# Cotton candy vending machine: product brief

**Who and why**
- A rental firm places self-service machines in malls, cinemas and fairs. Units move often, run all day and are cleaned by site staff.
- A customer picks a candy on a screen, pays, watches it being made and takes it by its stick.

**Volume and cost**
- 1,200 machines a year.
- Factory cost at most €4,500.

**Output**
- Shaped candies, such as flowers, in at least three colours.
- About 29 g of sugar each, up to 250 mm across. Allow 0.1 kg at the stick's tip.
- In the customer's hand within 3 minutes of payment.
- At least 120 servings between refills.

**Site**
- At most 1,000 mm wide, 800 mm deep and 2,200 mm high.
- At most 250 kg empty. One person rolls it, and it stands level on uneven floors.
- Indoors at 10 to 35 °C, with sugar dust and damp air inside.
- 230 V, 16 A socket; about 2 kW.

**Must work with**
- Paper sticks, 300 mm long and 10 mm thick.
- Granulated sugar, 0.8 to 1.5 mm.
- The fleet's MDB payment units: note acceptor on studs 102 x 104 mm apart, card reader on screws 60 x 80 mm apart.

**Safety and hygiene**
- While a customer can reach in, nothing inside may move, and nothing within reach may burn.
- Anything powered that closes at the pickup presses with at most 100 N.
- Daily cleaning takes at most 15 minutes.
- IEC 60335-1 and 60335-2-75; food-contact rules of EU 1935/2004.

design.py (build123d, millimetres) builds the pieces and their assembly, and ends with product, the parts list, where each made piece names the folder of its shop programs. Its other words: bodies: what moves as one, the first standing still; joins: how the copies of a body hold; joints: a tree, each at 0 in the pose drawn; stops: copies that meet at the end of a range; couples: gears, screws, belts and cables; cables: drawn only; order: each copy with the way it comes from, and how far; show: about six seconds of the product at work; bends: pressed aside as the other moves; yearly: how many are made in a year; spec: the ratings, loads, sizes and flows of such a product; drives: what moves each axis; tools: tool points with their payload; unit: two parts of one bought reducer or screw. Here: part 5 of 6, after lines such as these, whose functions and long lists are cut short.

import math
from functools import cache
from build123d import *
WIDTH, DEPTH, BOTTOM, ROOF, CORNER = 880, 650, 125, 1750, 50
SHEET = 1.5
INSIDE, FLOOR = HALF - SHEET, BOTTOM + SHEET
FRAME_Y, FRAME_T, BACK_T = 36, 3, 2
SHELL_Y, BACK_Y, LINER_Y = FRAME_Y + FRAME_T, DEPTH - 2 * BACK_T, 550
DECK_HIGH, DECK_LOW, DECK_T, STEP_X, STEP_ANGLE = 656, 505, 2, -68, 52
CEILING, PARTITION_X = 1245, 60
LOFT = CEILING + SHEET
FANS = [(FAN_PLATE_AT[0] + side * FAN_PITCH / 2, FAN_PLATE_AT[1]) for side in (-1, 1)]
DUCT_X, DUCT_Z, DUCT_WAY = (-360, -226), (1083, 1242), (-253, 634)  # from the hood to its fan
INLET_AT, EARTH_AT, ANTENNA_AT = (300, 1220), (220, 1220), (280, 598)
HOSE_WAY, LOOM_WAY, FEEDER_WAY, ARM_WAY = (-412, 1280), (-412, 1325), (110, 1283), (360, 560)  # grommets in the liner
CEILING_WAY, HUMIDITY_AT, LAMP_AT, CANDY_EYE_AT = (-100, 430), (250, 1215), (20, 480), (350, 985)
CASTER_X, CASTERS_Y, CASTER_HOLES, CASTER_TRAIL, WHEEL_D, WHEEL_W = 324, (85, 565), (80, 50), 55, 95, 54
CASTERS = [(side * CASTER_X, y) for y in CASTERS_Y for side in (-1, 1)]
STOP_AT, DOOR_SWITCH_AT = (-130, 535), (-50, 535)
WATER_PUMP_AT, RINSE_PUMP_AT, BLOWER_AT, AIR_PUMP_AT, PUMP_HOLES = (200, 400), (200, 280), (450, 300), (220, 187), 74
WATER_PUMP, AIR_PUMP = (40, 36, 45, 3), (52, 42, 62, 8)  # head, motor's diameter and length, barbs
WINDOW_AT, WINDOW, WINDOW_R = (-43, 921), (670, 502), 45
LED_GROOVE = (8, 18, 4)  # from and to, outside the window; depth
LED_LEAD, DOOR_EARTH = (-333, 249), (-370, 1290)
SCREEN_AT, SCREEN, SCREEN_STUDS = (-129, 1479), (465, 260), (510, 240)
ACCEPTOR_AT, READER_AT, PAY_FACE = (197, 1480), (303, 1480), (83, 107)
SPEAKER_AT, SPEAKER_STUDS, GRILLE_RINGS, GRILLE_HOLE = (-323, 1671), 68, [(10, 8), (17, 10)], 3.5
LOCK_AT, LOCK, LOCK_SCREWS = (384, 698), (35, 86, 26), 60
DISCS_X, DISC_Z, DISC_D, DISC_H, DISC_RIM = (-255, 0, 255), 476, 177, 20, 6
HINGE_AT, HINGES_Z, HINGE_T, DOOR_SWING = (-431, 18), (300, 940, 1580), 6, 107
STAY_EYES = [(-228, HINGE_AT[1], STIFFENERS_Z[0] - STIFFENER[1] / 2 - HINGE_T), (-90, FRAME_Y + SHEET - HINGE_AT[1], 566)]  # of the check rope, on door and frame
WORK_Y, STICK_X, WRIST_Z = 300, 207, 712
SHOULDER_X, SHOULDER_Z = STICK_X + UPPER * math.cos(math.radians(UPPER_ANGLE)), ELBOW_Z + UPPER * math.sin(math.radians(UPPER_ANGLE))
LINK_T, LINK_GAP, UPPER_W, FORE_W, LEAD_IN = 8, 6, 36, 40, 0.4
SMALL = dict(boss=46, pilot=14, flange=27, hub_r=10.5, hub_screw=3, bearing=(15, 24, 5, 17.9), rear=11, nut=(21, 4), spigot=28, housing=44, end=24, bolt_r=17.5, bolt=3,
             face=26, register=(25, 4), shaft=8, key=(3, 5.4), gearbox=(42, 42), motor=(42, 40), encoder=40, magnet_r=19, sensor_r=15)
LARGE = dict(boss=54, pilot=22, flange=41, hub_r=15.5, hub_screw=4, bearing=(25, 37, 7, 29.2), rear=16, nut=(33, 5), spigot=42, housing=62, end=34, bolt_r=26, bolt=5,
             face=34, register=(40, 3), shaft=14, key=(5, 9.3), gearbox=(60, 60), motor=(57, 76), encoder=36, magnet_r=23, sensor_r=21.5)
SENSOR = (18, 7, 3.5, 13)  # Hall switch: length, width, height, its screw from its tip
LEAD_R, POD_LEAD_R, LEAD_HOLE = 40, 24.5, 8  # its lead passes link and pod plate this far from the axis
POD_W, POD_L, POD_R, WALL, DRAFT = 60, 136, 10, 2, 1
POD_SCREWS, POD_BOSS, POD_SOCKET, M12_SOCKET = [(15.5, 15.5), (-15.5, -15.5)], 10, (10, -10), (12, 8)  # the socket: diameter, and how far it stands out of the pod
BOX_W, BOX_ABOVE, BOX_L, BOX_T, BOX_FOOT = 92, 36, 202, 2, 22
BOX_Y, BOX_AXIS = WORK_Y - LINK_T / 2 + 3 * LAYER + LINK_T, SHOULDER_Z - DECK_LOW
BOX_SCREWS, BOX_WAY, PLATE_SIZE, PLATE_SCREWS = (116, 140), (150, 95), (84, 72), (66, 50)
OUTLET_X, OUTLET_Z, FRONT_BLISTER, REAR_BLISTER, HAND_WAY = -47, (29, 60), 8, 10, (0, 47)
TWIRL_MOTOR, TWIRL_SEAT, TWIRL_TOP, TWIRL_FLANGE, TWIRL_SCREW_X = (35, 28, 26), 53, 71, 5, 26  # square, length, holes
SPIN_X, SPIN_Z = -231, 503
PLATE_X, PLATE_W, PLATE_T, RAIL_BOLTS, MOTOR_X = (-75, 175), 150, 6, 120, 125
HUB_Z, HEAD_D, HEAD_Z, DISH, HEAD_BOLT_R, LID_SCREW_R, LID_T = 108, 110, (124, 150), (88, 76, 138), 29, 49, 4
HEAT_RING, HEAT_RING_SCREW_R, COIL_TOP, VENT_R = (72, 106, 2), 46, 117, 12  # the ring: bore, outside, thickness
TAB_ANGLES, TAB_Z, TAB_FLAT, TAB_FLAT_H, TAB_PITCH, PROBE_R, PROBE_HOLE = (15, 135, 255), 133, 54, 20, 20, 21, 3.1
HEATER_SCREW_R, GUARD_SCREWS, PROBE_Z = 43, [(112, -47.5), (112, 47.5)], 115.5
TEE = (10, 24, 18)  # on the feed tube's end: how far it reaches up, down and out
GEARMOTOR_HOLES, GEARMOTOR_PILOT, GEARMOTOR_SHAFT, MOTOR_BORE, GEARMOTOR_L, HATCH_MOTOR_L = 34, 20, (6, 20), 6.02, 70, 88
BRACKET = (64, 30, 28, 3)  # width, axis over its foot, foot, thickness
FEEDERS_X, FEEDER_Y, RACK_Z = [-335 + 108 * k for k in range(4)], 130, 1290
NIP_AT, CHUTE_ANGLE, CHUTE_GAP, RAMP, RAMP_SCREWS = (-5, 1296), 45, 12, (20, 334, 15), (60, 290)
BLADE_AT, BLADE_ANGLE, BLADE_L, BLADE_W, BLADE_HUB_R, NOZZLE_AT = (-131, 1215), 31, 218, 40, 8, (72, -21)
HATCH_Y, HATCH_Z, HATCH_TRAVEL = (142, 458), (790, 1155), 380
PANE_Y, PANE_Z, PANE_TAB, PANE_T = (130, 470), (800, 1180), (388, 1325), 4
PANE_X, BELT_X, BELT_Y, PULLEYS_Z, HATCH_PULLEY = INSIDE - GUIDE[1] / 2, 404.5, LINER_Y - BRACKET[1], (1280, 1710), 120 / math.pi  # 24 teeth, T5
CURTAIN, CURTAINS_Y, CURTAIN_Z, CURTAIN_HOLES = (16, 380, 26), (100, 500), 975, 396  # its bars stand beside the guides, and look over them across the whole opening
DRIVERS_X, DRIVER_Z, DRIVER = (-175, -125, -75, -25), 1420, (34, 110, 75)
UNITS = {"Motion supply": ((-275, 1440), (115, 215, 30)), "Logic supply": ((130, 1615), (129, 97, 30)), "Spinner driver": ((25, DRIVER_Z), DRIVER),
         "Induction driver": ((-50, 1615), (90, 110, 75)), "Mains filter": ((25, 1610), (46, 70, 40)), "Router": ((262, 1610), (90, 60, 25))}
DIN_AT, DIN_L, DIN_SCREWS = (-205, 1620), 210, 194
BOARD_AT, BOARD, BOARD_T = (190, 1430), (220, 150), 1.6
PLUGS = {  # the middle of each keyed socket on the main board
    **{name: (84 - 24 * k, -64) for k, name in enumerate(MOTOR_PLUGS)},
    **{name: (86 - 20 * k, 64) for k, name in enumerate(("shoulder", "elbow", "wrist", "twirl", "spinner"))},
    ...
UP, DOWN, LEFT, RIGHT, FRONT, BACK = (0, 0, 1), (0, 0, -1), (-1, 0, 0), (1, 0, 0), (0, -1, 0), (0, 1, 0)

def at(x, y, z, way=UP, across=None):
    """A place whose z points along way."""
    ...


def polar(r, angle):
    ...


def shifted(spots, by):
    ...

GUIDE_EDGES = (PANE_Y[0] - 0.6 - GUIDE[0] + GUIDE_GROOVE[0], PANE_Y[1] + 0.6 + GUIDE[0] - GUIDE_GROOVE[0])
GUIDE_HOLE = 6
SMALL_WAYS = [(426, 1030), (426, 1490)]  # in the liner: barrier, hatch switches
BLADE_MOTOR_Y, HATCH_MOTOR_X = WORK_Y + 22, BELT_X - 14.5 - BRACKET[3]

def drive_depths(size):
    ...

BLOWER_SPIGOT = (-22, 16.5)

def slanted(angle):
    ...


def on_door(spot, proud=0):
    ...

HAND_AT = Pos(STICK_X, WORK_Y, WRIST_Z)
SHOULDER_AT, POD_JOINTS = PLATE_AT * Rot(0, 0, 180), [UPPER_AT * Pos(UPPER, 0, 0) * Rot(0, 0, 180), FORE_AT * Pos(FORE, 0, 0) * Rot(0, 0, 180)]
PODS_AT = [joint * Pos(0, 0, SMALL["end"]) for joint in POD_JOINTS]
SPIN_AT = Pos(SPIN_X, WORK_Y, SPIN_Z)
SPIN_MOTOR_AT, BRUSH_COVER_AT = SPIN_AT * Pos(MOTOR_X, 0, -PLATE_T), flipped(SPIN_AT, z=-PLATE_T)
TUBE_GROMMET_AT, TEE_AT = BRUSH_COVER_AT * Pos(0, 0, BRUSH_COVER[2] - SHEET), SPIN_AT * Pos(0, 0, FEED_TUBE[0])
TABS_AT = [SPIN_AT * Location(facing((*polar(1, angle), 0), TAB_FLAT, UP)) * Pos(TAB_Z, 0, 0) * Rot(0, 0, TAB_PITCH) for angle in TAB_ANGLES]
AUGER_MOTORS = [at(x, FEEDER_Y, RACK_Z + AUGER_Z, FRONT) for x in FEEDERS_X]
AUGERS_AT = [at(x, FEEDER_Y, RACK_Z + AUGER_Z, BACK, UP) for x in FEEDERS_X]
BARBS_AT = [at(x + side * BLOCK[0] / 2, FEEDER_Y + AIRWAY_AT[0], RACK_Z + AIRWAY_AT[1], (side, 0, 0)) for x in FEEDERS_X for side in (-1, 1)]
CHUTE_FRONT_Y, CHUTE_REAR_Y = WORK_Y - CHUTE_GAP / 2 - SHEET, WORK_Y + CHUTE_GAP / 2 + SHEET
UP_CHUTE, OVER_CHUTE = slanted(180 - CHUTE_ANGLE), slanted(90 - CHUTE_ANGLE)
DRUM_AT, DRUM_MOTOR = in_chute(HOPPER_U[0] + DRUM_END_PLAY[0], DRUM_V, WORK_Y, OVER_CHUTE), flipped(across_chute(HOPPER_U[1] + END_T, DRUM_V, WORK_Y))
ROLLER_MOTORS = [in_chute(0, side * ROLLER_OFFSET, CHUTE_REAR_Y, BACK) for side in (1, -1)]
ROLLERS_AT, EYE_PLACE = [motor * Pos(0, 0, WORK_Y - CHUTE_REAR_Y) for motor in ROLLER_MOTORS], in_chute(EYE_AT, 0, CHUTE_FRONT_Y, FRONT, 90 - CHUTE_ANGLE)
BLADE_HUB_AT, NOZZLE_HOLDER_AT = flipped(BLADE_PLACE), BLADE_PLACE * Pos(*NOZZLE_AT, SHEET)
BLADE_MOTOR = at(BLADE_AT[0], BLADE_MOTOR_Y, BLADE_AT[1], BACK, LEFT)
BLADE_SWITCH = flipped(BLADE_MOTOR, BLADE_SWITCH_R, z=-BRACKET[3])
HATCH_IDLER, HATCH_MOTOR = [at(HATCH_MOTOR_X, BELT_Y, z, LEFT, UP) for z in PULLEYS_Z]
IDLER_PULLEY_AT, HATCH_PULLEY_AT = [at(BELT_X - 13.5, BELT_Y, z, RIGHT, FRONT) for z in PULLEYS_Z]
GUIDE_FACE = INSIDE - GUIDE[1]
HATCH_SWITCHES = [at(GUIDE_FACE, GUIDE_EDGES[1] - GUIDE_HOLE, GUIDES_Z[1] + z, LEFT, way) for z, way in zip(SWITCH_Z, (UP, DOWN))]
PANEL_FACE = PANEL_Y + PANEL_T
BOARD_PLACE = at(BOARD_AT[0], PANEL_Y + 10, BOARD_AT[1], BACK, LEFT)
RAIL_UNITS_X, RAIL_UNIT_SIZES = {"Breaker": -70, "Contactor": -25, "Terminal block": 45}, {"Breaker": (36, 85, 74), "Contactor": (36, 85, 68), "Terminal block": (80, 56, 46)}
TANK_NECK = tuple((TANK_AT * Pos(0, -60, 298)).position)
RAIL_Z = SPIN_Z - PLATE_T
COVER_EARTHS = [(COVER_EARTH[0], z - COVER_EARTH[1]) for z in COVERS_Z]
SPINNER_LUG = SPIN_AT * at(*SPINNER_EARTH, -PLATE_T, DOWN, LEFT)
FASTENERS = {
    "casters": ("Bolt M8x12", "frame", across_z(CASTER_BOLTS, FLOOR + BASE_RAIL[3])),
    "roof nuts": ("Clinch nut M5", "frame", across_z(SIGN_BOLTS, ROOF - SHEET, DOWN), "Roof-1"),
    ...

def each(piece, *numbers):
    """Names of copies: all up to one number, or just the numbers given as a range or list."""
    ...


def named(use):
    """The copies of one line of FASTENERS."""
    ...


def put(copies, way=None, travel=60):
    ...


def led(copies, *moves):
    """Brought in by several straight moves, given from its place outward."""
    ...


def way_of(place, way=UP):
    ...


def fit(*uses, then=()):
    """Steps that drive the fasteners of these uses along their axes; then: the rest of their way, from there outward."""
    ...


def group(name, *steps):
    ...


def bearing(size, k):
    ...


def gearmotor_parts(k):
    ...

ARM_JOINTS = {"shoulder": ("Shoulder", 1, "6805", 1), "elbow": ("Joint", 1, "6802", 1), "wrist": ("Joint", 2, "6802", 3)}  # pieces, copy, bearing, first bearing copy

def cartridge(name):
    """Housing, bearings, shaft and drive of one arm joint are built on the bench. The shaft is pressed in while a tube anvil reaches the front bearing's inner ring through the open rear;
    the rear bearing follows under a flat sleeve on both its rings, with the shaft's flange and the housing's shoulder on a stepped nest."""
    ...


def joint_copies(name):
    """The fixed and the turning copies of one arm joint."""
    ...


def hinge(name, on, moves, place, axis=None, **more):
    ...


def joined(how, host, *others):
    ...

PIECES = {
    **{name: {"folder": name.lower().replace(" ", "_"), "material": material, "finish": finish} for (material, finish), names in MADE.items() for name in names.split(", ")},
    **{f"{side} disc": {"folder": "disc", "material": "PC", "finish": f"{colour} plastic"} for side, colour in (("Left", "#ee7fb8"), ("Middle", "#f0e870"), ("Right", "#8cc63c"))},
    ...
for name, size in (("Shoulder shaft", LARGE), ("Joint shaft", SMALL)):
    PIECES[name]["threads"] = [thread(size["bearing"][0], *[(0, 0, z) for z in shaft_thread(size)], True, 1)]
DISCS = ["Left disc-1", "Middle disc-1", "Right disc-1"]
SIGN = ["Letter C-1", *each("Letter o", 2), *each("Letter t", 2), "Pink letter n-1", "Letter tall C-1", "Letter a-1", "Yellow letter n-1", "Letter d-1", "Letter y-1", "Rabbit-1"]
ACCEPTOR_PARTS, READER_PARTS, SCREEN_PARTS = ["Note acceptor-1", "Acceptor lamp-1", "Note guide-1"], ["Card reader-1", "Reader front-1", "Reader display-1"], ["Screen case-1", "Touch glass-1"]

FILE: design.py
HATCH_MOTOR_PARTS, ROLLER_PARTS = ["Hatch motor-1", "Hatch motor output-1"], [[f"Feed roller-{k}", f"Roller tyre-{k}"] for k in (1, 2)]
RETAINERS, RAIL_UNITS = each("Long retainer", 2) + each("Short retainer", 2), [f"{name}-1" for name in RAIL_UNITS_X]
BODIES = {
    "frame": [],
    "door": ["Door face-1", *each("Door end", 2), *each("Door side", 2), *each("Door stiffener", 2), *each("Hinge lug", 4), "Window gasket-1", "Window glass-1", *RETAINERS, "Bezel-1", "Bezel face-1", "Bezel light-1", *DISCS,
             *each("Disc light", 3), *SCREEN_PARTS, "Display computer-1", *ACCEPTOR_PARTS, *READER_PARTS, "Speaker-1", "Lock body-1", "Earth lug-2"],
    "lock": ["Lock barrel-1", "Lock cam-1"],
    "upper arm": ["Upper link-1", "Joint cap-1", *joint_copies("shoulder")[1], *joint_copies("elbow")[0]],
    "forearm": ["Forearm-1", "Joint cap-2", *joint_copies("elbow")[1], *joint_copies("wrist")[0]],
    "hand": ["Hand plate-1", "Front shell-1", "Rear shell-1", "Twirl housing-1", "Twirl stator-1", *each("Bearing 688 outer", 2), *joint_copies("wrist")[1]],
    "chuck": ["Chuck-1", "Twirl rotor-1", *each("Bearing 688 inner", 2), *each("Jaw", 2), *each("Jaw ring", 2), "Chuck funnel-1", "Stick-1"],
    **{f"{name} rotor": [f"{kind} rotor-{k}"] for name, (kind, k, *_) in ARM_JOINTS.items()},
    "spinner": ["Spindle-1", *each("Bearing 6203 inner", 2), *each("Tube bush", 2), "Head hub-1", "Head-1", "Heat ring-1", "Head lid-1", *each("Fan tab", 3), "Head probe-1", "Vent mesh-1", "Spindle pulley-1", "Slip ring-1"],
    "spinner rotor": ["Spinner rotor-1", "Motor pulley-1"],
    **{f"auger {k}": [f"Auger-{k}", f"Auger seal-{k}", f"Gearmotor output-{k}"] for k in range(1, 5)},
    "drum": ["Stick drum-1", "Gearmotor output-5"],
    "feed roller": ["Feed roller-1", "Roller tyre-1", "Gearmotor output-6"],
    "pinch roller": ["Feed roller-2", "Roller tyre-2", "Gearmotor output-8"],
    "blade": ["Blade-1", "Blade hub-1", "Nozzle holder-1", "Mist nozzle-1", "Magnet-5", "Gearmotor output-7"],
    "hatch": ["Hatch pane-1", "Hatch edge-1", "Hatch carriage-1", "Belt clamp-1", "Magnet-4"],
    "hatch pulley": ["Hatch pulley-1", "Hatch motor output-1"],
    "hatch idler": ["Idler pulley-1"],
    **{f"caster {k}": [f"Caster fork-{k}", f"Caster foot-{k}"] for k in range(1, 5)},
    **{f"wheel {k}": [f"Caster wheel-{k}"] for k in range(1, 5)},
}
for use, (_, body, *_) in FASTENERS.items():
    BODIES[body] += named(use)

WALLS = ["Left wall-1", "Right wall-1"]
JOINS = [
    # Cabinet and door: gas-shielded stitch welds, ground flush where they show
    *joined("weld", "Floor pan-1", *each("Base rail", 2), *WALLS, "Partition-1", "Front frame-1", "Back panel-1"),
    *[join for wall in WALLS for join in joined("weld", wall, "Deck-1", "Liner-1", "Ceiling-1", "Roof-1", "Front frame-1", "Back panel-1")],
    *joined("weld", "Left wall-1", "Ledge-1", "Hood-1"), *joined("weld", "Partition-1", "Ledge-2", "Deck-1"), *joined("weld", "Deck-1", "Surround-1", "Liner-1"),
    *joined("weld", "Ceiling-1", "Liner-1", "Hood-1", "Ceiling rib-1", "Front frame-1"), *joined("weld", "Roof-1", "Front frame-1", "Back panel-1"), *joined("weld", "Front frame-1", *each("Hinge arm", 3)),
    *joined("weld", "Door face-1", *each("Door end", 2), *each("Door side", 2), *each("Door stiffener", 2)), *joined("weld", "Door side-1", *each("Hinge lug", 3)),
    *joined("weld", "Front frame-1", "Deck-1", "Hinge lug-5"), *joined("weld", "Hinge lug-4", "Door face-1", "Door stiffener-1"), *joined("weld", "Duct-1", "Liner-1", "Duct lid-1", "Back panel-1"),
    ["Box top-1", "Box side-1", "weld"], *[[pin, f"Hinge arm-{k}", "weld"] for k, pin in enumerate(named("hinge pins"), 1)],
    # Stainless: argon arc
    *joined("weld", "Well-1", "Well collar-1", "Well drain-1"), ["Nozzle holder-1", "Blade-1", "weld"],
    *[join for end in ("Hopper end-1", "Hopper motor end-1", "Stick guide-1") for join in joined("weld", end, "Chute front-1", "Chute rear-1")],
    *[[name, host, "press"] for use, (_, _, _, *hosts) in FASTENERS.items() for host in hosts for name in named(use)],
    *[join for name, (kind, k, size, first) in ARM_JOINTS.items() for join in (
        *joined("press", f"{kind} housing-{k}", *each(f"Bearing {size} outer", [first, first + 1])),
        *joined("press", f"{kind} shaft-{k}", *each(f"Bearing {size} inner", [first, first + 1]), *named(f"{name} dowel")),
        [f"{kind} output-{k}", f"{kind} shaft-{k}", "glue"])],  # the key carries the torque; removable retaining compound takes up its play
    *joined("press", "Twirl housing-1", *each("Bearing 688 outer", 2)), ["Chuck funnel-1", "Chuck-1", "press"],
    *joined("glue", "Chuck-1", *each("Bearing 688 inner", 2)),  # removable retaining compound; the set screw on the motor's shaft carries the torque
    *joined("press", "Spindle housing-1", *each("Bearing 6203 outer", 2)), *joined("press", "Spindle-1", *each("Bearing 6203 inner", 2), *each("Tube bush", 2)),
    ["Feed tube-1", "Small grommet-4", "press"], ["Rinse tee-1", "Feed tube-1", "crimp"],  # the tee's ferrule is swaged on the tube
    ["Hatch edge-1", "Hatch pane-1", "glue"],
    *[join for jaw in each("Jaw", 2) for join in joined("clamp", jaw, *each("Jaw ring", 2))],
    ["Stick-1", "Chuck-1", "rests"],  # the jaws also grip it, with 4 N along it and 0.02 N m about it
    ["Feed roller-1", "Gearmotor output-6", "press"], ["Feed roller-2", "Gearmotor output-8", "press"],  # the flats carry the torque
    *[[f"Magnet-{k}", host, "glue"] for k, host in enumerate(("Upper link-1", "Forearm-1", "Hand plate-1", "Hatch carriage-1", "Blade hub-1"), 1)],
    ["Head probe-1", "Head hub-1", "glue"],  # ceramic cement, good to 800 C
    *joined("glue", "Bezel-1", "Bezel face-1", "Bezel light-1"), *joined("glue", "Door face-1", "Window gasket-1", *each("Disc light", 3)), ["Door seal-1", "Front frame-1", "glue"],
    *joined("snap", "Liner-1", *each("Grommet", 4), *each("Small grommet", 2)), ["Grommet-5", "Ceiling-1", "snap"], ["Grommet-6", "Box top-1", "snap"], ["Small grommet-3", "Duct lid-1", "snap"], ["Small grommet-4", "Brush cover-1", "snap"],
    ["Lead bush-1", "Upper link-1", "snap"], ["Lead bush-2", "Forearm-1", "snap"], *[[f"Lead sleeve-{k}", f"Pod plate-{k}", "snap"] for k in (1, 2)], *joined("snap", "DIN rail-1", *RAIL_UNITS),
    *joined("rests", "Floor pan-1", *each("Drip tray", 2)), ["Waste bucket-1", "Drip tray-1", "rests"], ["Water tank-1", "Drip tray-2", "rests"], ["Well-1", "Surround-1", "rests"],
    *[join for k in range(1, 5) for join in ([f"Canister-{k}", f"Auger block-{k}", "rests"], [f"Spout seal-{k}", f"Auger block-{k}", "press"], [f"Canister lid-{k}", f"Canister-{k}", "snap"])],  # the spout seal also grips the canister
]

OUT = (0, -700, 0)  # out through the open front
ORDER = [
    group("floor", put("Floor pan-1"), put(each("Base rail", 2), UP)),
    group("left wall", put("Left wall-1"), put("Ledge-1", RIGHT), fit("left ledge nuts")),
    group("right wall", put("Right wall-1"), fit("barrier studs")),
    group("partition", put("Partition-1"), put("Ledge-2", LEFT), fit("right ledge nuts", "pump nuts", "blower nuts")),
    group("deck", put("Deck-1"), put("Surround-1", UP), fit("deck nuts")),
    group("liner", put("Liner-1"), fit("liner nuts", "liner posts", "candy eye studs"), put("Duct-1", BACK), put("Duct lid-1", UP)),
    group("ceiling", put("Ceiling-1"), put("Hood-1", DOWN), put("Ceiling rib-1", UP), fit("ceiling nuts", "ceiling studs", "hood nuts")),
    group("roof", put("Roof-1"), fit("roof nuts")),
    group("front frame", put("Front frame-1"), put(each("Hinge arm", 3) + ["Hinge lug-5"], FRONT), fit("hinge pins", "lift stop nuts")),
    group("back", put("Back panel-1"), fit("earth stud", "back nuts", "inlet nuts")),
    put("@floor"), put("@left wall", LEFT, 200), put("@right wall", RIGHT, 200), put("@partition", UP, 1600), put("@deck", FRONT, 700), put("@liner", BACK, 200), put("@ceiling", FRONT, 700), put("@roof", UP, 100),
    put("@front frame", FRONT), put("@back", BACK),
    *[put([f"Caster {part}-{k}" for part in ("plate", "fork", "wheel", "foot")], DOWN) for k in range(1, 5)],
    *fit("casters", then=[(0, 0, 60), OUT]), *fit("hinge washers"), put("Door seal-1", FRONT),
    put(each("Grommet", 4), FRONT, 600), led(each("Small grommet", 2), (0, -20, 0), (-40, 0, 0), OUT), led("Grommet-5", (0, 0, -50), OUT), led("Small grommet-3", (0, 0, 100), (0, 100, 0)),
    put(["Stop button-1", "Door switch-1"], FRONT), led("Panel nut M22-1", (0, 50, 0), (0, 0, -150), OUT), led("Panel nut M12-1", (0, 50, 0), (0, 0, -150), OUT),
    # Spinner
    # No pressing force passes through the balls: the upper bearing goes on the spindle under a tube on its inner ring, and with it into the housing under a sleeve on its outer ring;
    # the lower one follows under a flat sleeve on both its rings, with spindle and housing on a stepped nest
    group("spindle core", put("Spindle-1"), put(bearing("6203", 2), DOWN, 160)),
    group("spindle", put("Spindle housing-1"), put("@spindle core", UP, 160), put(bearing("6203", 1), DOWN, 90), put("Tube bush-1", UP), put("Tube bush-2", DOWN), put("Spindle pulley-1", DOWN, 90), fit("spindle pulley"),
          put("Head hub-1", UP), fit("head hub"), put("Head probe-1", UP), put("Spindle sleeve-1", DOWN, 160), fit("sleeve top"), {"put": ["Spinner belt-1"], "in_place": "wound"}),
    group("head", put("Head-1"), put("Heat ring-1", DOWN), fit("heat ring"), [put(f"Fan tab-{k}", way_of(place)) for k, place in enumerate(TABS_AT, 1)], fit("tabs")),
    group("lid", put("Head lid-1"), put("Vent mesh-1", DOWN), fit("vent mesh")),
    group("feed tube", put("Brush cover-1"), put("Small grommet-4", UP), put("Feed tube-1", UP, 100), put("Tube collar-1", UP, 200), fit("tube collar"), put("Rinse tee-1", DOWN)),
    group("spinner", put("Spinner plate-1"), put("@spindle", UP, 160), fit("sleeve foot"), put(["Spinner stator-1", "Spinner rotor-1"], DOWN), put("Motor pulley-1", UP), led(named("motor pulley"), (-16, 0, 0), (0, 0, 150)), fit("spinner motor"),
          put("Belt guard-1", UP), fit("guard"), put(["Slip ring-1", "Brush holder-1"], DOWN), fit("slip ring", "brush holder"),
          put("@feed tube", DOWN, 250), fit("brush cover"), put("Earth lug-5", DOWN), fit("spinner earth washer", "spinner earth"), put("Induction coil-1", UP), fit("coil"), put("@head", UP), fit("head"), put("@lid", UP), fit("lid"), put(each("Spinner rail", 2), DOWN), fit("rail bolts", "rail nuts")),
    led("@spinner", (0, 0, -180), (15, 0, 0), OUT), *fit("rail ends", then=[(0, 0, -30), (15, 0, 0), OUT]),
    group("well", put("Well-1"), put("Well collar-1", UP), put("Well drain-1", DOWN)), led("@well", (0, 0, 150), OUT),
    # Pickup hatch
    group("pane", put("Hatch pane-1"), fit("pane inserts"), put("Hatch edge-1", DOWN)), led("@pane", (0, 0, -120), (-40, 0, 0), OUT),
    *[led(f"Hatch guide-{k}", (0, side * 12, 0), (-45, 0, 0), (0, 0, rise), OUT) for k, (rise, side) in enumerate(((-20, -1), (-20, 1), (30, -1), (30, 1)), 1)],
    led("Hatch sill-1", (0, 0, -12), (-45, 0, 0), OUT), led("Hatch sill-2", (-45, 0, 0), OUT), *fit("guides"),
    led(["Guard switch-1", "Hall switch-4"], (-45, 0, 0), OUT), *fit("hatch switches"), led(["Curtain emitter-1", "Curtain receiver-1"], (-45, 0, 0), OUT), *fit("barrier", then=[(-45, 0, 0), OUT]),
    group("hatch drive", put("Motor bracket-2"), put(HATCH_MOTOR_PARTS, LEFT), fit("hatch motor"), put("Hatch pulley-1", RIGHT), fit("hatch pulley")),
    group("hatch idler", put("Idler pin-1"), put("Idler pulley-1", LEFT), put("Idler bracket-1", LEFT), fit("idler pin")),
    led("@hatch drive", (-60, 0, 0), (0, -30, 0), (0, 0, -100), OUT), led("@hatch idler", (-60, 0, 0), (0, -30, 0), (0, 0, 100), OUT),
    *fit("hatch bracket", then=[(0, -100, 0), (0, 0, -40), OUT]), *fit("idler bracket", then=[(0, -100, 0), (0, 0, 40), OUT]), {"put": ["Hatch belt-1"], "in_place": "wound"},
    group("carriage", put("Hatch carriage-1"), put("Magnet-4", RIGHT)), led("@carriage", (0, 0, 30), (-50, 0, 0), OUT), *fit("carriage", then=[(-30, 0, 0), OUT]), led("Belt clamp-1", (0, 0, 30), (-50, 0, 0), OUT), *fit("belt clamp"),
    # Arm
    *[cartridge(name) for name in ARM_JOINTS],
    group("jaws", put("Jaw ring-1"), {"put": each("Jaw", 2), "from": UP, "travel": 30}, put("Jaw ring-2", UP)),
    group("twirl", put("Twirl housing-1"), put(bearing("688", 1), DOWN), put(bearing("688", 2), UP), put(["Twirl stator-1", "Twirl rotor-1"], DOWN), fit("twirl motor"), put("Chuck-1", UP), fit("chuck", "jaw pins"), put("@jaws", UP), put("Chuck funnel-1", UP)),
    group("upper link", put("Upper link-1"), put("Magnet-1", BACK), put("Lead bush-1", FRONT), put("@elbow cartridge", BACK), fit("elbow drive"), put("Hall switch-2", FRONT), fit("elbow switch"), put("Pod-1", BACK, 160), fit("elbow pod")),
    group("forearm", put("Forearm-1"), put("Magnet-2", BACK), put("Lead bush-2", FRONT), put("@wrist cartridge", BACK), fit("wrist drive"), put("Hall switch-3", FRONT), fit("wrist switch"), put("Pod-2", BACK, 160), fit("wrist pod")),
    group("hand", put("Hand plate-1"), put("Magnet-3", BACK), put("@twirl", UP), fit("twirl housing"), put("Rear shell-1", BACK), fit("rear shell")),
    group("arm", put("Box side-1"), fit("box nuts"), put("Box top-1", UP, 250), put("Grommet-6", LEFT), put("Shoulder plate-1", FRONT), fit("shoulder plate"), put("@shoulder cartridge", BACK, 260), fit("shoulder drive"),
          put("Hall switch-1", FRONT), fit("shoulder switch"), put("@upper link", FRONT, 280), fit("shoulder hub"), put("Joint cap-1", FRONT), fit("shoulder cap"), put("@forearm", FRONT, 230), fit("elbow hub"),
          put("Joint cap-2", FRONT), fit("elbow cap"), put("@hand", FRONT), fit("wrist hub"), put("Front shell-1", FRONT), fit("front shell")),
    led("@arm", (-40, 0, 0), (0, 0, 170), OUT), *fit("box", then=[(0, 0, 250), (-40, 0, 0), OUT]),
    # Blade, lamp and filter
    group("blade", put("Blade-1"), put("Nozzle holder-1", FRONT), put("Mist nozzle-1", FRONT), fit("nozzle")),
    group("blade drive", put("Motor bracket-1"), put(gearmotor_parts(7), BACK), fit("blade motor"), put("Blade hub-1", FRONT), put("Magnet-5", LEFT), fit("blade hub"), put("Hall switch-5", FRONT), fit("blade switch"), put("@blade", FRONT), fit("blade")),
    led("@blade drive", (0, 0, -100), OUT), *fit("blade bracket", then=[(0, 0, -100), OUT]), led("Chamber lamp-1", (0, 0, -200), OUT), *fit("lamp", then=[(0, 0, -200), OUT]),
    led("Exhaust filter-1", (0, 0, -30), (60, 0, 0), OUT), *fit("filter"),
    # Stick feeder
    group("drum", put("Stick drum-1"), put(gearmotor_parts(5), UP_CHUTE), fit("drum")),
    group("chute front", put("Chute front-1"), fit("eye studs")), group("chute rear", put("Chute rear-1"), fit("roller studs")),
    group("stick feeder", put("Hopper end-1"), fit("drum pin"), put("@chute front", FRONT), put("@chute rear", BACK), put("Hopper motor end-1", UP_CHUTE), put("Stick guide-1", slanted(-CHUTE_ANGLE)), put("Stick ramp-1", LEFT, 320), fit("chute bolts", "chute nuts"),
          put(ROLLER_PARTS[0], OVER_CHUTE), put(ROLLER_PARTS[1], DOWN), put(gearmotor_parts(6), BACK), put(gearmotor_parts(8), BACK), fit("roller motor"), put("Photo sensor-1", FRONT), fit("eye"), put("@drum", UP_CHUTE, 330), fit("drum motor")),
    led("@stick feeder", (0, 0, 58), OUT), *fit("chute heel", then=[(-120, 0, 0), (0, 0, 60), OUT]), *fit("chute toe", then=[(-270, 0, 0), (0, 0, 60), OUT]), led("Air pump-1", (0, 0, 45), OUT), *fit("air pump"),
    # Sugar feeders
    *[group(f"auger {k}", put(f"Auger-{k}"), put(f"Auger seal-{k}", FRONT), put(gearmotor_parts(k), FRONT), fit(f"auger {k}")) for k in range(1, 5)],
    *[group(f"block {k}", put(f"Auger block-{k}"), put(f"Hose barb-{2 * k - 1}", LEFT), put(f"Hose barb-{2 * k}", RIGHT), put(f"Spout seal-{k}", UP), put(f"Spout plate-{k}", UP)) for k in range(1, 5)],
    group("sugar feeders", put("Sugar rack-1"), [put(f"@block {k}", UP) for k in range(1, 5)], fit("blocks", "spout plates"),
          [put(f"@auger {k}", FRONT, 100) for k in range(1, 5)], fit("auger motors")),
    led("@sugar feeders", (0, 0, 12), (0, -15, 0), (0, 0, 38), (10, 0, 0), OUT), *fit("rack", then=[(0, 0, 62), OUT]), led(each("Canister", 4), (0, 0, 30), OUT), led(each("Lid gasket", 4), (0, 0, 20), OUT), led(each("Canister lid", 4), (0, 0, 20), OUT),
    # Water and air
    led(each("Water pump", 2), (20, 0, 0), OUT), *fit("water pump"), led("Floss blower-1", (-10, 0, 0), (0, 0, -30), OUT), *fit("blower", then=[(-35, 0, 0), OUT]),
    led(each("Drip tray", 2), (0, 0, 40), OUT), led("Water tank-1", (0, 0, 40), OUT), led("Waste bucket-1", (0, 0, 35), OUT),
    group("fans", put("Fan plate-1"), put(each("Exhaust fan", 2), FRONT), fit("fans", "fan nuts")), put("@fans", BACK), *fit("fan plate"), led("Humidity sensor-1", (0, 30, 0), (0, 0, 200), (0, 100, 0)), *fit("humidity", then=[(0, 0, -40), OUT]),
    led("Photo sensor-2", (0, 30, 0), (-30, 0, 0), (0, 0, -500), (0, 100, 0)), *fit("candy eye", then=[(0, 20, 0), (-30, 0, 0), (0, 0, -500), (0, 100, 0)]),
    # Electrics
    led("Earth lug-1", (0, -20, 0), (0, 0, 200), (0, 100, 0)), *fit("earth washer", "earth", then=[(0, 0, 200), (0, 100, 0)]), put("Mains inlet-1", BACK), *fit("inlet"), put("Antenna-1", UP), led("Panel nut M12-2", (0, 0, -100), (0, 100, 0)),
    group("electrics", put("Electrical tray-1"), fit("board posts", "tray nuts"), put(each("Stepper driver", 4) + [f"{name}-1" for name in UNITS], BACK, 100), fit("units"), put("DIN rail-1", BACK), fit("DIN rail"), put(RAIL_UNITS, BACK),
          put("Main board-1", BACK), fit("board")),
    *[group(f"cover {k}", put(f"Service cover-{k}"), fit(f"cover stud {k}"), put(f"Earth lug-{k + 2}", FRONT), fit(f"cover washer {k}", f"cover earth {k}")) for k in (1, 2)],
    put("@electrics", BACK, 120), *fit("tray"), led("Stick-1", (0, 0, 80), OUT),
    # Door and sign
    group("bezel", put("Bezel-1"), put("Bezel face-1", FRONT), put("Bezel light-1", BACK)),
    group("door", put("Door face-1"), put(each("Door side", 2), BACK), put(each("Door end", 2), BACK), put(each("Door stiffener", 2) + each("Hinge lug", 3), BACK), put("Hinge lug-4", BACK), fit("door studs"), put("Earth lug-2", BACK), fit("door earth washer", "door earth"),
          put("@bezel", FRONT), fit("ears"), put("Window gasket-1", BACK), put("Window glass-1", BACK), put(RETAINERS, BACK), fit("window"), put(each("Disc light", 3), FRONT), put(DISCS, FRONT), fit("discs"),
          put(SCREEN_PARTS, BACK), put(ACCEPTOR_PARTS, BACK), put("Speaker-1", BACK), fit("door units"), put("Display computer-1", BACK), fit("computer"), put(READER_PARTS, FRONT), fit("reader"),
          put(["Lock body-1", "Lock barrel-1"], FRONT), fit("lock"), put("Lock cam-1", BACK), fit("cam washer", "cam")),
    led("@door", (0, 0, 10), (-20, 0, 0), (0, -200, 0)), *fit("lift stops", then=[(0, 0, -237), (0, 700, 0)]), put("@cover 1", BACK), put("@cover 2", BACK), *fit("covers"),
    group("sign", put("Sign rail-1"), put(SIGN, FRONT), fit("letters")), put("@sign", UP), *fit("sign"),
]


def cable(d, finish, *way):
    """A cable along corner points, with bends of over three diameters. A body's name among the points says what holds those after it; between two bodies it hangs free."""
    body, runs, through = "frame", [[]], []
    for item in way:
        if isinstance(item, str):
            body, runs = item, runs + [[]]
        else:
            runs[-1].append((body, Vector(item)))
    for run in filter(None, runs):
        body, spots = run[0][0], [spot for _, spot in run]
        ways = [(b - a).normalized() for a, b in zip(spots, spots[1:])]
        marks = [(spots[0], ways[0])]
        for here, u, v in zip(spots[1:], ways, ways[1:]):
            reach = max(3.15 * d * math.tan(math.radians(u.get_angle(v)) / 2), d)
            marks += [(here - u * reach, u), (here + v * reach, v)]
        through += [[body, [round(n, 2) for n in spot], [round(n, 3) for n in heading]] for spot, heading in marks + [(spots[-1], ways[-1])]]
    return {"d": d, "finish": finish, "through": through}


def spot(place, x=0, y=0, z=0):
    return tuple((place * Pos(x, y, z)).position)

def lane(way, k):
    """(x, z) of one of nine cables side by side in a grommet."""
    return shifted([polar(7.5, 40 * k)], way)[0]


def terminal(name, up, dx=0, y=PANEL_FACE + 18):
    """On the upper (1) or lower (-1) face of a unit on the tray."""
    x, z, height = TERMINALS[name]
    return x + dx, y, z + up * height / 2


def bridge(a, b, z):
    return [a, (a[0], a[1], z), (b[0], b[1], z), b]


def dropped(start, x, z, y):
    """From start up or down the duct to the height z, across to x, and forward to y."""
    across = [(start[0], start[1], z)] * (min(abs(start[0] - x), abs(start[2] - z)) > 26)
    return [start, *across, (x, start[1], z), (x, y, z)]


def plug(name):
    """Out of the board's socket and into that cable's layer of the loom."""
    x, z = BOARD_AT[0] - PLUGS[name][0], BOARD_AT[1] + PLUGS[name][1]
    return [(x, BOARD_PLACE.position.Y + BOARD_T, z), (x, 597 + 4 * (list(PLUGS).index(name) % 6), z)]


def from_board(name, x, z, y):
    return [plug(name)[0], *dropped(plug(name)[1], x, z, y)]


def to_loft(name, k, y):
    return from_board(name, *lane(FEEDER_WAY, k), y)


def up_ceiling(name, k, x, y):
    """From the board through the loft to above the ceiling's grommet at (x, y)."""
    return [*to_loft(name, k, 520), (x, 520, lane(FEEDER_WAY, k)[1]), (x, y, lane(FEEDER_WAY, k)[1])]


def to_box(start, k):
    """Down the duct, through the shoulder box and out of its side."""
    (x, z), (y, rise) = lane(ARM_WAY, k), lane((BOX_Y + BOX_WAY[0], DECK_LOW + BOX_WAY[1]), k)
    return [*dropped(start, x, z, y), (x, y, rise), (SHOULDER_X - BOX_W / 2 - 10, y, rise)]


def behind(pod, x, y, z=POD_L + 16):
    return spot(PODS_AT[pod], x, y, z)


def home_lead(pod, body):
    joint, tail, rear = POD_JOINTS[pod], SMALL["sensor_r"] + SENSOR[0], drive_depths(SMALL)[3] - 6
    corners_of_way = [(tail, -1.75), (LEAD_R, -1.75), (LEAD_R, 14), (POD_LEAD_R, 14), (POD_LEAD_R, rear - 8), (SMALL["motor"][0] / 2, rear)]
    return cable(1.5, BLACK, body, *[spot(joint, r, 0, z) for r, z in corners_of_way])


BLACK, GREY, EARTH, BRAID, HOSE = "black rubber", "grey rubber", "#9bbf2a rubber", "#d9d2bd silicone rubber", "#e8eef0 silicone rubber"
AXES = ("shoulder", "elbow", "wrist", "twirl")
TERMINALS = {**{name: (*middle, size[1]) for name, (middle, size) in UNITS.items()}, **{name: (x, DRIVER_Z, DRIVER[1]) for name, x in zip(AXES, DRIVERS_X)},
             **{name: (DIN_AT[0] + x, DIN_AT[1], RAIL_UNIT_SIZES[name][1]) for name, x in RAIL_UNITS_X.items()}}
DRIVER_CHAIN = [*AXES, "Spinner driver"]
SOCKET_Z, SHOULDER_SOCKET = POD_L + M12_SOCKET[1], spot(SHOULDER_AT, 0, -LARGE["motor"][0] / 2 - 3, drive_depths(LARGE)[2] + 12)
BAY_Z, LUG_Z = 450, EARTH_AT[1] + 12  # cables cross the bay under the spinner's rails
AIR_PUMP_AXIS, BLOWER_MOUTH = Pos(*AIR_PUMP_AT, LOFT + AIR_PUMP[0] / 2 + 3), (PARTITION_X - BLOWER_SPIGOT[1], BLOWER_AT[0] + BLOWER_SPIGOT[0])
COMPUTER_X, COMPUTER_Y, COMPUTER_Z = SCREEN_AT[0], SHEET + 45, SCREEN_AT[1]
HINGE_LOOP = (1660, 1400)  # the door's loom hangs between these heights
HATCH_RISER_X, BRAKE_LEAD = 275, 8  # where the hatch motor's two cables rise, and how far the brake's lies behind the other


def to_door(start, k):
    """Through the loft to the hinge, and in a hanging loop on to the door."""
    x, z = lane(LOOM_WAY, k)
    return [*dropped(start, x, z, 300), (x, 300, HINGE_LOOP[0] + 5 * k), (x, 120, HINGE_LOOP[0] + 5 * k), (-384, 70, HINGE_LOOP[0] + 5 * k), (-384, 70, HINGE_LOOP[0] - 30), "door"]


# Supply rails
#   230 V 16 A: inlet, breaker, filter, terminal block; from there both supplies, and through the contactor the induction driver and its 1200 W coil, which has its own thermostat and thermal fuse.
#   Earth: the cabinet, the door, both rear covers and the spinner each have a stud or screw of their own.
#   24 V 14.6 A (motion supply): the main board always, through its 10 A fuse; the five drivers through the contactor's other two poles,
#   and from the last driver the board's bridges for augers, stick drum, stick feed and blade, which are parted from the hatch motor's.
#   12 V 8.3 A (logic supply): router, and on the door computer, screen, payment units and lights.
# Stop circuit: stop button and door switch lie in series in the 24 V that holds the contactor and the board's relay; with either open, heater, drivers, gear motors and pumps are dead.
#   The stop button is for service, when the door switch is pulled out and the machine runs with its door open.
#   The hatch's guard switch lies in the contactor's coil as well: unless the hatch is shut, arm, spinner, heater, blade and feeders have no supply, the arm's brakes are on, and the spinner brakes to rest in 2 s.
# Hand-out: the arm sets the candy behind the shut hatch, the rinse cools the head, and only then the hatch opens; its motor's brake keeps it shut against a hand.
#   It shuts when the candy eye sees the candy gone, with 62 N at most (its bridge gives 0.53 A), and turns back when the light curtain is broken. While a candy is left, no stick is fed, and the router calls the operator.
# Drives
#   shoulder (4 A), elbow, wrist (1.7 A), twirl (1 A): one stepper driver each, one hybrid cable each with motor, encoder and home switch; step, direction, enable, alarm and home on a board socket each.
#   spinner (6.3 A, 10 A peak): brushless driver, one cable with phases and Hall sensors; speed, enable and tacho on a board socket.
#   Shoulder, elbow and wrist have spring brakes, which their drivers lift. The controller stores the pose when the supply drops, and from there runs back along its taught path to the home switches.
#   four augers, stick drum, stick feed, blade, hatch (0.5 A, 1.5 A peak): an H bridge each on the board; their encoders share the motor's cable and socket. The two rollers' motors lie in parallel, one reversed.
#   mist pump, rinse pump, air pump (1 A), floss blower, two fans, lamp, the induction driver's enable, contactor, the hatch motor's brake: a transistor and a socket each. The brake is lifted while the hatch runs.
# Inputs, each with its cable to a board socket: hatch shut, hatch open, light curtain, candy eye, stick eye, blade home, tank float, humidity, head probe (over the slip ring), stop button, door switch, computer.
# Cables and hoses are tied to adhesive mounts along their way, and hoses have clips on their barbs
CABLES = [
    # Mains and earth
    cable(8, GREY, (INLET_AT[0], BACK_Y - 22.5, INLET_AT[1]), (INLET_AT[0], 596, INLET_AT[1]), (356, 596, INLET_AT[1]), (356, 612, 1726), (-275, 612, 1726), terminal("Breaker", 1, 0, 612)),
    cable(6, GREY, *bridge(terminal("Breaker", -1, 0, 606), terminal("Mains filter", -1, 0, 594), 1548)),
    cable(6, GREY, *bridge(terminal("Mains filter", 1, 12), terminal("Terminal block", 1, 30), 1692)),
    cable(6, GREY, *bridge(terminal("Terminal block", 1, 10), terminal("Logic supply", 1, -40), 1705)),
    cable(6, GREY, *bridge(terminal("Terminal block", 1, -30), terminal("Contactor", 1, -10, 590), 1686)),
    cable(6, GREY, *bridge(terminal("Terminal block", -1, -20), terminal("Motion supply", 1, 45), 1570)),
    cable(6, GREY, *bridge(terminal("Contactor", -1, -10, 596), terminal("Induction driver", -1, 0, 615), 1527)),
    *[cable(4, BRAID, start, (start[0], start[1], 1706 + 3 * side), (-372 + 3 * side, 612, 1706 + 3 * side), (-372 + 3 * side, 612, BAY_Z), (-372 + 3 * side, WORK_Y + 9 * side, BAY_Z), (-372 + 3 * side, WORK_Y + 9 * side, 545),
            (SPIN_X - 76.7, WORK_Y + 9 * side, 545), spot(SPIN_AT, -76.7, 9 * side, COIL_TOP - 6), spot(SPIN_AT, -64, 9 * side, COIL_TOP - 6))
      for side, start in ((-1, terminal("Induction driver", 1, -10, 622)), (1, terminal("Induction driver", 1, 10, 622)))],
    cable(3, EARTH, (INLET_AT[0] + 8, BACK_Y - 22.5, INLET_AT[1] + 7), (INLET_AT[0] + 8, 612, INLET_AT[1] + 7), (INLET_AT[0] + 8, 612, LUG_Z + 25), (EARTH_AT[0] + 1.5, BACK_Y - 3, LUG_Z + 25), (EARTH_AT[0] + 1.5, BACK_Y - 3, LUG_Z)),
    cable(3, EARTH, (EARTH_AT[0] - 1.5, BACK_Y - 3, LUG_Z), (EARTH_AT[0] - 1.5, BACK_Y - 3, 1540), (-130, BACK_Y - 3, 1540), (-130, 580, 1540), terminal("Terminal block", -1, 30)),
    cable(3, EARTH, terminal("Terminal block", -1, 10), (-150, 580, 1300), (-150, 580, BAY_Z), spot(SPINNER_LUG, 0, 24, RAIL_Z - BAY_Z), spot(SPINNER_LUG, 0, 24, 3), spot(SPINNER_LUG, 0, 12, 3)),
    *[cable(3, EARTH, (x, BACK_Y - 1, z + 12), (x, BACK_Y - 1, z + 30), (x + 20 * k, 636 - 4 * k, z + 70), (x + 20 * k, 636 - 4 * k, 1536), (-125 - 12 * k, 636 - 4 * k, 1536), (-125 - 12 * k, 588, 1536), terminal("Terminal block", -1, 35 - 12 * k, 588))
      for k, (x, z) in enumerate(COVER_EARTHS)],
    cable(3, EARTH, terminal("Terminal block", -1, -35), (-195, 580, 1560), *to_door((-205, 606, 1530), 0), (DOOR_EARTH[0], 46, HINGE_LOOP[1]), (DOOR_EARTH[0], 46, 1325), (DOOR_EARTH[0], 5, 1325), (DOOR_EARTH[0], 5, DOOR_EARTH[1] + 12)),
    # 24 V and 12 V
    cable(6, BLACK, *bridge(terminal("Motion supply", 1, -45), terminal("Contactor", 1, 10, 598), 1712)),
    cable(6, BLACK, *bridge(terminal("Contactor", -1, 10, 606), terminal("shoulder", 1, -4, 606), 1515)),
    *[cable(5, BLACK, *bridge(terminal(a, 1, 8, 606), terminal(b, 1, -8, 606), 1495)) for a, b in zip(DRIVER_CHAIN, DRIVER_CHAIN[1:])],
    cable(4, BLACK, *bridge(terminal("Spinner driver", 1, 8, 606), plug("feeders")[1], 1508), plug("feeders")[0]),
    cable(6, BLACK, *bridge(terminal("Motion supply", -1, 30, 584), plug("supply")[1], 1305), plug("supply")[0]),
    cable(4, BLACK, *bridge(terminal("Logic supply", 1, 45), terminal("Router", 1, -30, 578), 1682)),
    cable(6, BLACK, terminal("Logic supply", -1, -55, 584), (75, 584, 1538), *to_door((75, 640, 1538), 2), (-362, 46, HINGE_LOOP[1]), (-362, 46, 1370), (COMPUTER_X - 50, COMPUTER_Y, 1370), (COMPUTER_X - 50, COMPUTER_Y, COMPUTER_Z - 43)),
    # Signals on the tray
    *[cable(4, GREY, plug(name)[0], *bridge(plug(name)[1], terminal(driver, 1, 0, 628), 1522 + 5 * k)) for k, (name, driver) in enumerate(zip((*AXES, "spinner"), DRIVER_CHAIN))],
    cable(3, GREY, plug("heater")[0], *bridge(plug("heater")[1], terminal("Induction driver", -1, 15, 625), 1548)),
    cable(3, GREY, plug("contactor")[0], *bridge(plug("contactor")[1], terminal("Contactor", -1, 0, 585), 1556)),
    cable(3, BLACK, (*ANTENNA_AT, ROOF - 12), (*ANTENNA_AT, 1700), terminal("Router", 1, 20, 578)[:2] + (1670,), terminal("Router", 1, 20, 578)),
    # Arm: the elbow's, wrist's and twirl's cables leave the box together, and are tied to each other behind the pods
    cable(7, BLACK, *dropped(terminal("shoulder", -1, 0, 610), *ARM_WAY, SHOULDER_SOCKET[1]), SHOULDER_SOCKET),
    cable(1.5, BLACK, *[spot(SHOULDER_AT, x, y, z) for x, y, z in ((LARGE["sensor_r"] + SENSOR[0], 0, -1.75), (48, 0, -1.75), (48, 0, 25), (48, -105, 25), (56, -105, 100), (56, -105, BOX_WAY[0] + LINK_T), (20, -105, BOX_WAY[0] + LINK_T), (20, -60, 180), (20, -28.5, 180))]),
    cable(6, BLACK, *to_box(terminal("elbow", -1, 0, 604), 6), "upper arm", behind(0, *POD_SOCKET), behind(0, *POD_SOCKET, SOCKET_Z)),
    cable(6, BLACK, *to_box(terminal("wrist", -1, 0, 611), 0), "upper arm", behind(0, 10, 10, POD_L + 24), behind(0, 0, 20, POD_L + 24), "forearm", behind(1, *POD_SOCKET), behind(1, *POD_SOCKET, SOCKET_Z)),
    cable(5, BLACK, *to_box(terminal("twirl", -1, 0, 618), 3), "upper arm", behind(0, 10, 10, POD_L + 31), behind(0, 0, 20, POD_L + 31), "forearm", behind(1, 10, 10, POD_L + 24), behind(1, 0, 20, POD_L + 24), "hand",
          *[spot(HAND_AT, x, y, z) for x, y, z in ((HAND_WAY[0], POD_L + 38, HAND_WAY[1]), (HAND_WAY[0], TWIRL_MOTOR[0] / 2, HAND_WAY[1]))]),
    home_lead(0, "upper arm"), home_lead(1, "forearm"),
    # Spinner and bay
    cable(7, BLACK, *dropped(terminal("Spinner driver", -1, 0, 610), SPIN_X + MOTOR_X, 372, WORK_Y), spot(SPIN_MOTOR_AT, z=-95)),
    cable(1.2, BRAID, "spinner", *[spot(SPIN_AT, r, 0, z) for r, z in ((PROBE_R, PROBE_Z), (PROBE_R, HUB_Z - 3.5), (7.6, HUB_Z - 3.5), (7.6, -12))]),
    cable(3, GREY, *from_board("head probe", SPIN_X + 24, SPIN_Z - 34, WORK_Y + 8)),
    cable(4, BLACK, *from_board("stop button", -20, BAY_Z, 120), (STOP_AT[0], 120, BAY_Z), (STOP_AT[0], 120, STOP_AT[1]), (STOP_AT[0], FRAME_Y + 45, STOP_AT[1])),
    cable(4, BLACK, *from_board("door switch", DOOR_SWITCH_AT[0], BAY_Z - 10, 100), (DOOR_SWITCH_AT[0], 100, DOOR_SWITCH_AT[1]), (DOOR_SWITCH_AT[0], FRAME_Y + 30, DOOR_SWITCH_AT[1])),
    *[cable(4, BLACK, *from_board(name, PARTITION_X + SHEET + 23, z, y + WATER_PUMP[2])) for name, (y, z) in (("water pump", WATER_PUMP_AT), ("rinse pump", RINSE_PUMP_AT))],
    cable(3, BLACK, *from_board("blower", PARTITION_X - 16, BLOWER_AT[1], BLOWER_AT[0] + 48.5)),
    cable(3, GREY, *from_board("float", TANK_NECK[0] + 18, BAY_Z + 10, TANK_NECK[1]), (TANK_NECK[0] + 18, *TANK_NECK[1:])),
    # Duct and chamber
    *[cable(3, BLACK, plug(f"fan {k}")[0], *bridge(plug(f"fan {k}")[1], (x + DUCT_WAY[0] - FANS[0][0], DUCT_WAY[1], z + 60), 1260 + 5 * k)) for k, (x, z) in enumerate(FANS, 1)],
    cable(3, GREY, plug("humidity")[0], plug("humidity")[1], (HUMIDITY_AT[0], plug("humidity")[1][1], HUMIDITY_AT[1]), (HUMIDITY_AT[0], LINER_Y + SHEET + 14, HUMIDITY_AT[1])),
    cable(3, GREY, *from_board("barrier", *SMALL_WAYS[0], CURTAINS_Y[1] + CURTAIN[0] / 2)),
    cable(3, GREY, *bridge(*[(INSIDE - 18, y, CURTAIN_Z - CURTAIN[1] / 2) for y in CURTAINS_Y], 760)),
    cable(3, GREY, *from_board("candy eye", *CANDY_EYE_AT, LINER_Y + SHEET + 14)),
    cable(2, GREY, *up_ceiling("blade home", 6, CEILING_WAY[0] - 6, CEILING_WAY[1] + 5), (CEILING_WAY[0] - 6, CEILING_WAY[1] + 5, BLADE_AT[1]),
          *[spot(BLADE_SWITCH, SENSOR[0] + x, 0, z) for x, z in ((10, BLADE_MOTOR_Y - BRACKET[3] - CEILING_WAY[1] - 5), (10, SENSOR[2] / 2), (0, SENSOR[2] / 2))]),
    *[cable(2.5, GREY, *from_board(name, SMALL_WAYS[1][0], SMALL_WAYS[1][1] + 1.5 * side, GUIDE_EDGES[1] - GUIDE_HOLE), spot(place, SENSOR[0], 0, GUIDE_FACE - SMALL_WAYS[1][0])) for name, side, place in zip(("hatch shut", "hatch open"), (-1, 1), HATCH_SWITCHES)],
    cable(4, BLACK, *up_ceiling("blade", 5, CEILING_WAY[0] - 5, CEILING_WAY[1] - 3), (CEILING_WAY[0] - 5, CEILING_WAY[1] - 3, BLADE_AT[1]), (BLADE_AT[0], CEILING_WAY[1] - 12, BLADE_AT[1]), spot(BLADE_MOTOR, z=GEARMOTOR_L)),
    cable(3, BLACK, *up_ceiling("lamp", 4, CEILING_WAY[0], CEILING_WAY[1] + 6), *bridge((CEILING_WAY[0], CEILING_WAY[1] + 6, CEILING), (CEILING_WAY[0], LAMP_AT[1] - 10, CEILING - 12), 1218)[1:]),
    # Loft
    *[cable(4, BLACK, *from_board(f"auger {k}", *lane(LOOM_WAY, 4 + k), FEEDER_Y - 65), (-385, FEEDER_Y - 65, 1340 + 5 * k), (x, FEEDER_Y - 65, 1340 + 5 * k), spot(AUGER_MOTORS[k - 1], 0, 13, 65)) for k, x in enumerate(FEEDERS_X, 1)],
    cable(4, BLACK, *to_loft("stick drum", 2, 490), spot(DRUM_MOTOR, 490 - WORK_Y, 0, 90), spot(DRUM_MOTOR, z=90), spot(DRUM_MOTOR, z=GEARMOTOR_L)),
    cable(4, BLACK, *to_loft("stick feed", 3, 420), spot(ROLLER_MOTORS[0], z=420 - CHUTE_REAR_Y), spot(ROLLER_MOTORS[0], z=GEARMOTOR_L)),
    cable(4, BLACK, *[spot(ROLLER_MOTORS[k], 6, 0, GEARMOTOR_L + z) for k, z in ((0, 0), (0, 20), (1, 20), (1, 0))]),
    cable(4, BLACK, *to_loft("hatch", 1, BELT_Y), (HATCH_RISER_X, BELT_Y, lane(FEEDER_WAY, 1)[1]), (HATCH_RISER_X, BELT_Y, PULLEYS_Z[1]), spot(HATCH_MOTOR, z=HATCH_MOTOR_L)),
    cable(3, BLACK, *to_loft("hatch brake", 0, BELT_Y + BRAKE_LEAD), *[(HATCH_RISER_X, BELT_Y + BRAKE_LEAD, z) for z in (lane(FEEDER_WAY, 0)[1], PULLEYS_Z[1])], spot(HATCH_MOTOR, 0, BRAKE_LEAD, HATCH_MOTOR_L)),
    cable(3, GREY, *to_loft("stick eye", 7, 262), spot(EYE_PLACE, z=CHUTE_FRONT_Y - 262), spot(EYE_PLACE, z=14)),
    cable(4, BLACK, *to_loft("air pump", 8, 480), *[spot(AIR_PUMP_AXIS, AIR_PUMP[2] + x, y) for x, y in ((20, 480 - AIR_PUMP_AT[1]), (20, 0), (0, 0))]),
    # Door
    cable(4, GREY, plug("computer")[0], *to_door(plug("computer")[1], 1), (-354, 46, HINGE_LOOP[1]), (-354, 46, 1380), (COMPUTER_X - 62, COMPUTER_Y, 1380), (COMPUTER_X - 62, COMPUTER_Y, COMPUTER_Z - 43)),
    cable(5, GREY, terminal("Router", -1, 40, 578), (302, 578, 1550), (320, 630, 1550), *to_door((320, 630, 1400), 3)[1:], (-378, 52, HINGE_LOOP[1]), (-378, 52, 1360), (COMPUTER_X - 38, COMPUTER_Y, 1360), (COMPUTER_X - 38, COMPUTER_Y, COMPUTER_Z - 43)),
    cable(6, BLACK, "door", (COMPUTER_X + 20, COMPUTER_Y + 8, COMPUTER_Z - 43), (COMPUTER_X + 20, COMPUTER_Y + 8, 1400), (COMPUTER_X + 20, SHEET + 32, 1400)),
    cable(5, BLACK, "door", (COMPUTER_X + 75, COMPUTER_Y, COMPUTER_Z + 20), (ACCEPTOR_AT[0] - 43, COMPUTER_Y, COMPUTER_Z + 20)),
    cable(5, BLACK, "door", (ACCEPTOR_AT[0] + 43, COMPUTER_Y, READER_AT[1]), (READER_AT[0], COMPUTER_Y, READER_AT[1]), (READER_AT[0], 0, READER_AT[1])),
    cable(3, BLACK, "door", (COMPUTER_X - 20, COMPUTER_Y, COMPUTER_Z + 43), (COMPUTER_X - 20, COMPUTER_Y, SPEAKER_AT[1]), (SPEAKER_AT[0], COMPUTER_Y, SPEAKER_AT[1]), (SPEAKER_AT[0], SHEET + 24, SPEAKER_AT[1])),
    cable(2.5, BLACK, "door", (COMPUTER_X - 20, COMPUTER_Y, COMPUTER_Z - 43), (COMPUTER_X - 20, COMPUTER_Y, 1300), (COMPUTER_X - 20, 12, 1300), (COMPUTER_X - 20, 12, 1268), (-408, 12, 1268), (-408, 12, WINDOW_AT[1] + LED_LEAD[1]),
          spot(on_door(WINDOW_AT), *LED_LEAD, -12), spot(on_door(WINDOW_AT), *LED_LEAD, LED_GROOVE[2] - 2)),
    cable(3, BLACK, "door", (COMPUTER_X + 40, COMPUTER_Y, COMPUTER_Z - 43), (COMPUTER_X + 40, COMPUTER_Y, 1300), (COMPUTER_X + 40, 12, 1300), (COMPUTER_X + 40, 12, 1268), (429, 12, 1268), (429, 12, DISC_Z), (DISCS_X[2] + 1.8, 12, DISC_Z), (DISCS_X[2] + 1.8, 0, DISC_Z)),
    *[cable(3, BLACK, "door", (a - 1.8, 0, DISC_Z), (a - 1.8, 12, DISC_Z), (b + 1.8, 12, DISC_Z), (b + 1.8, 0, DISC_Z)) for a, b in zip(DISCS_X[:0:-1], DISCS_X[-2::-1])],
    cable(3, "steel", *[spot(Pos(STAY_EYES[1]), *p) for p in ((0, 0, 3), (0, 0, -20), (-15, 0, -130), (-50, 0, -150))], "door", *[spot(Pos(STAY_EYES[0]), *p) for p in ((50, 0, -160), (15, 0, -140), (0, 0, -20), (0, 0, 3))]),  # check rope
    # Hoses: 25 l/min of air blow the sugar up the spindle at 15 m/s, twice the speed at which its coarsest grain falls; the blower lifts the floss out of the well; one pump mists water at the blade,
    # and between sales the other puts 10 ml into the feed tube: the air blows it through the hot, turning head, and then dries the tube
    cable(10, HOSE, spot(AIR_PUMP_AXIS, -53, 11), spot(AIR_PUMP_AXIS, -75, 11), spot(BARBS_AT[-1], z=40), spot(BARBS_AT[-1], z=17)),
    *[cable(10, HOSE, spot(a, z=17), spot(b, z=17)) for a, b in zip(BARBS_AT[1:-1:2], BARBS_AT[2::2])],
    cable(28, HOSE, (*BLOWER_MOUTH, BLOWER_AT[1] + 70), (*BLOWER_MOUTH, 470), (SPIN_X + 90, BLOWER_MOUTH[1], 470), spot(SPIN_AT, 9, 68, 70)),
    cable(10, HOSE, spot(BARBS_AT[0], z=17), spot(BARBS_AT[0], z=58), (HOSE_WAY[0] - 15, 330, HOSE_WAY[1]), (HOSE_WAY[0] - 4, 450, HOSE_WAY[1]), (HOSE_WAY[0] - 4, 600, HOSE_WAY[1]), (HOSE_WAY[0] - 4, 600, 362),
          (SPIN_X, WORK_Y, 362), spot(TEE_AT, z=-TEE[1])),
    cable(4, HOSE, *[(TANK_NECK[0] - 5, TANK_NECK[1], z) for z in (FLOOR + 4, 455)], (TANK_NECK[0] - 5, 100, 455), (PARTITION_X + SHEET + 40, 100, 455),
          *[(PARTITION_X + SHEET + 23, y, RINSE_PUMP_AT[1] + 11) for y in (100, RINSE_PUMP_AT[0] - 53)]),
    cable(4, HOSE, *[(PARTITION_X + SHEET + 23, y, z) for y, z in ((RINSE_PUMP_AT[0] - 53, RINSE_PUMP_AT[1] - 11), (125, RINSE_PUMP_AT[1] - 11), (125, 215), (565, 215))], (SPIN_X, 565, 215),
          spot(TEE_AT, 0, 565 - WORK_Y, -8), spot(TEE_AT, 0, TEE[2], -8)),
    cable(4, HOSE, (*TANK_NECK[:2], FLOOR + 4), (*TANK_NECK[:2], 465), (TANK_NECK[0], 110, 465), (PARTITION_X + SHEET + 23, 110, WATER_PUMP_AT[1] + 11), (PARTITION_X + SHEET + 23, WATER_PUMP_AT[0] - 53, WATER_PUMP_AT[1] + 11)),
    cable(4, HOSE, *[(PARTITION_X + SHEET + 23, y, z) for y, z in ((WATER_PUMP_AT[0] - 53, WATER_PUMP_AT[1] - 11), (125, WATER_PUMP_AT[1] - 11), (125, 330), (575, 330))], (HOSE_WAY[0] + 7, 575, 330), (HOSE_WAY[0] + 7, 575, HOSE_WAY[1]),
          (HOSE_WAY[0] + 7, CEILING_WAY[1] - 3, HOSE_WAY[1]), (CEILING_WAY[0] + 5, CEILING_WAY[1] - 3, HOSE_WAY[1]), (CEILING_WAY[0] + 5, CEILING_WAY[1] - 3, CEILING - 10), "blade",
          *[spot(NOZZLE_HOLDER_AT, 2, y, z) for y, z in ((24, -25), (24, 9), (11, 9))]),
]

product = {
    "name": "Cotton candy vending robot",
    "yearly": 1200,
    "pieces": PIECES,
    "bodies": BODIES,
    "joins": JOINS,
    "joints": [
        # The controller keeps the three joints together inside the chamber; the elbow has its whole range once the shoulder is raised and the chuck is empty
        hinge("shoulder", "frame", "upper arm", SHOULDER_AT, range=[-4, 126]),
        hinge("elbow", "upper arm", "forearm", POD_JOINTS[0], range=[-140, 10], after={"shoulder": 75, "wrist": -100}),
        hinge("wrist", "forearm", "hand", POD_JOINTS[1], range=[-100, 100]),
        hinge("twirl", "hand", "chuck", HAND_AT * Pos(0, 0, TWIRL_TOP)),
        hinge("shoulder rotor", "frame", "shoulder rotor", SHOULDER_AT),
        hinge("elbow rotor", "upper arm", "elbow rotor", POD_JOINTS[0]),
        hinge("wrist rotor", "forearm", "wrist rotor", POD_JOINTS[1]),
        hinge("spinner", "frame", "spinner", SPIN_AT),
        hinge("spinner rotor", "frame", "spinner rotor", SPIN_MOTOR_AT),
        *[hinge(f"auger {k}", "frame", f"auger {k}", place) for k, place in enumerate(AUGERS_AT, 1)],
        hinge("stick drum", "frame", "drum", DRUM_MOTOR),
        hinge("stick feed", "frame", "feed roller", ROLLERS_AT[0], FRONT),
        hinge("pinch roller", "frame", "pinch roller", ROLLERS_AT[1]),
        hinge("blade", "frame", "blade", BLADE_MOTOR, range=[-10, 50]),
        {"name": "hatch", "type": "slide", "on": "frame", "moves": "hatch", "at": [PANE_X, WORK_Y, sum(PANE_Z) / 2], "axis": UP, "range": [0, HATCH_TRAVEL]},
        hinge("hatch pulley", "frame", "hatch pulley", HATCH_PULLEY_AT, range=[0, 3 * HATCH_TRAVEL]),
        hinge("hatch idler", "frame", "hatch idler", IDLER_PULLEY_AT),
        hinge("door", "frame", "door", Pos(*HINGE_AT, HINGES_Z[1]), DOWN, range=[0, DOOR_SWING], after={"lock": 90}, lifts_off=True),  # the check rope takes the door at 100 degrees, before the hinges meet
        hinge("lock", "door", "lock", on_door(LOCK_AT), range=[0, 90], holds_by=["Lock barrel-1", "Lock body-1"]),
        *[hinge(f"swivel {k}", "frame", f"caster {k}", Pos(x, y, 110)) for k, (x, y) in enumerate(CASTERS, 1)],  # each foot also winds up and down
        *[hinge(f"wheel {k}", f"caster {k}", f"wheel {k}", at(x, y - CASTER_TRAIL, WHEEL_D / 2, RIGHT)) for k, (x, y) in enumerate(CASTERS, 1)],
    ],
    "stops": [
        {"joint": "hatch", "at": 0, "between": ["Hatch edge-1", "Hatch sill-1"]},
        {"joint": "hatch", "at": HATCH_TRAVEL, "between": ["Hatch pane-1", "Hatch sill-2"]},
        {"joint": "door", "at": 0, "between": ["Door side-2", "Door seal-1"]},
        {"joint": "door", "at": DOOR_SWING, "between": ["Door side-1", "Hinge arm-2"]},
    ],
    "bends": [["Door seal-1", rim] for rim in ("Door side-1", *each("Door end", 2))],  # at the hinges the rim wipes over the seal, and presses it in by 3 more
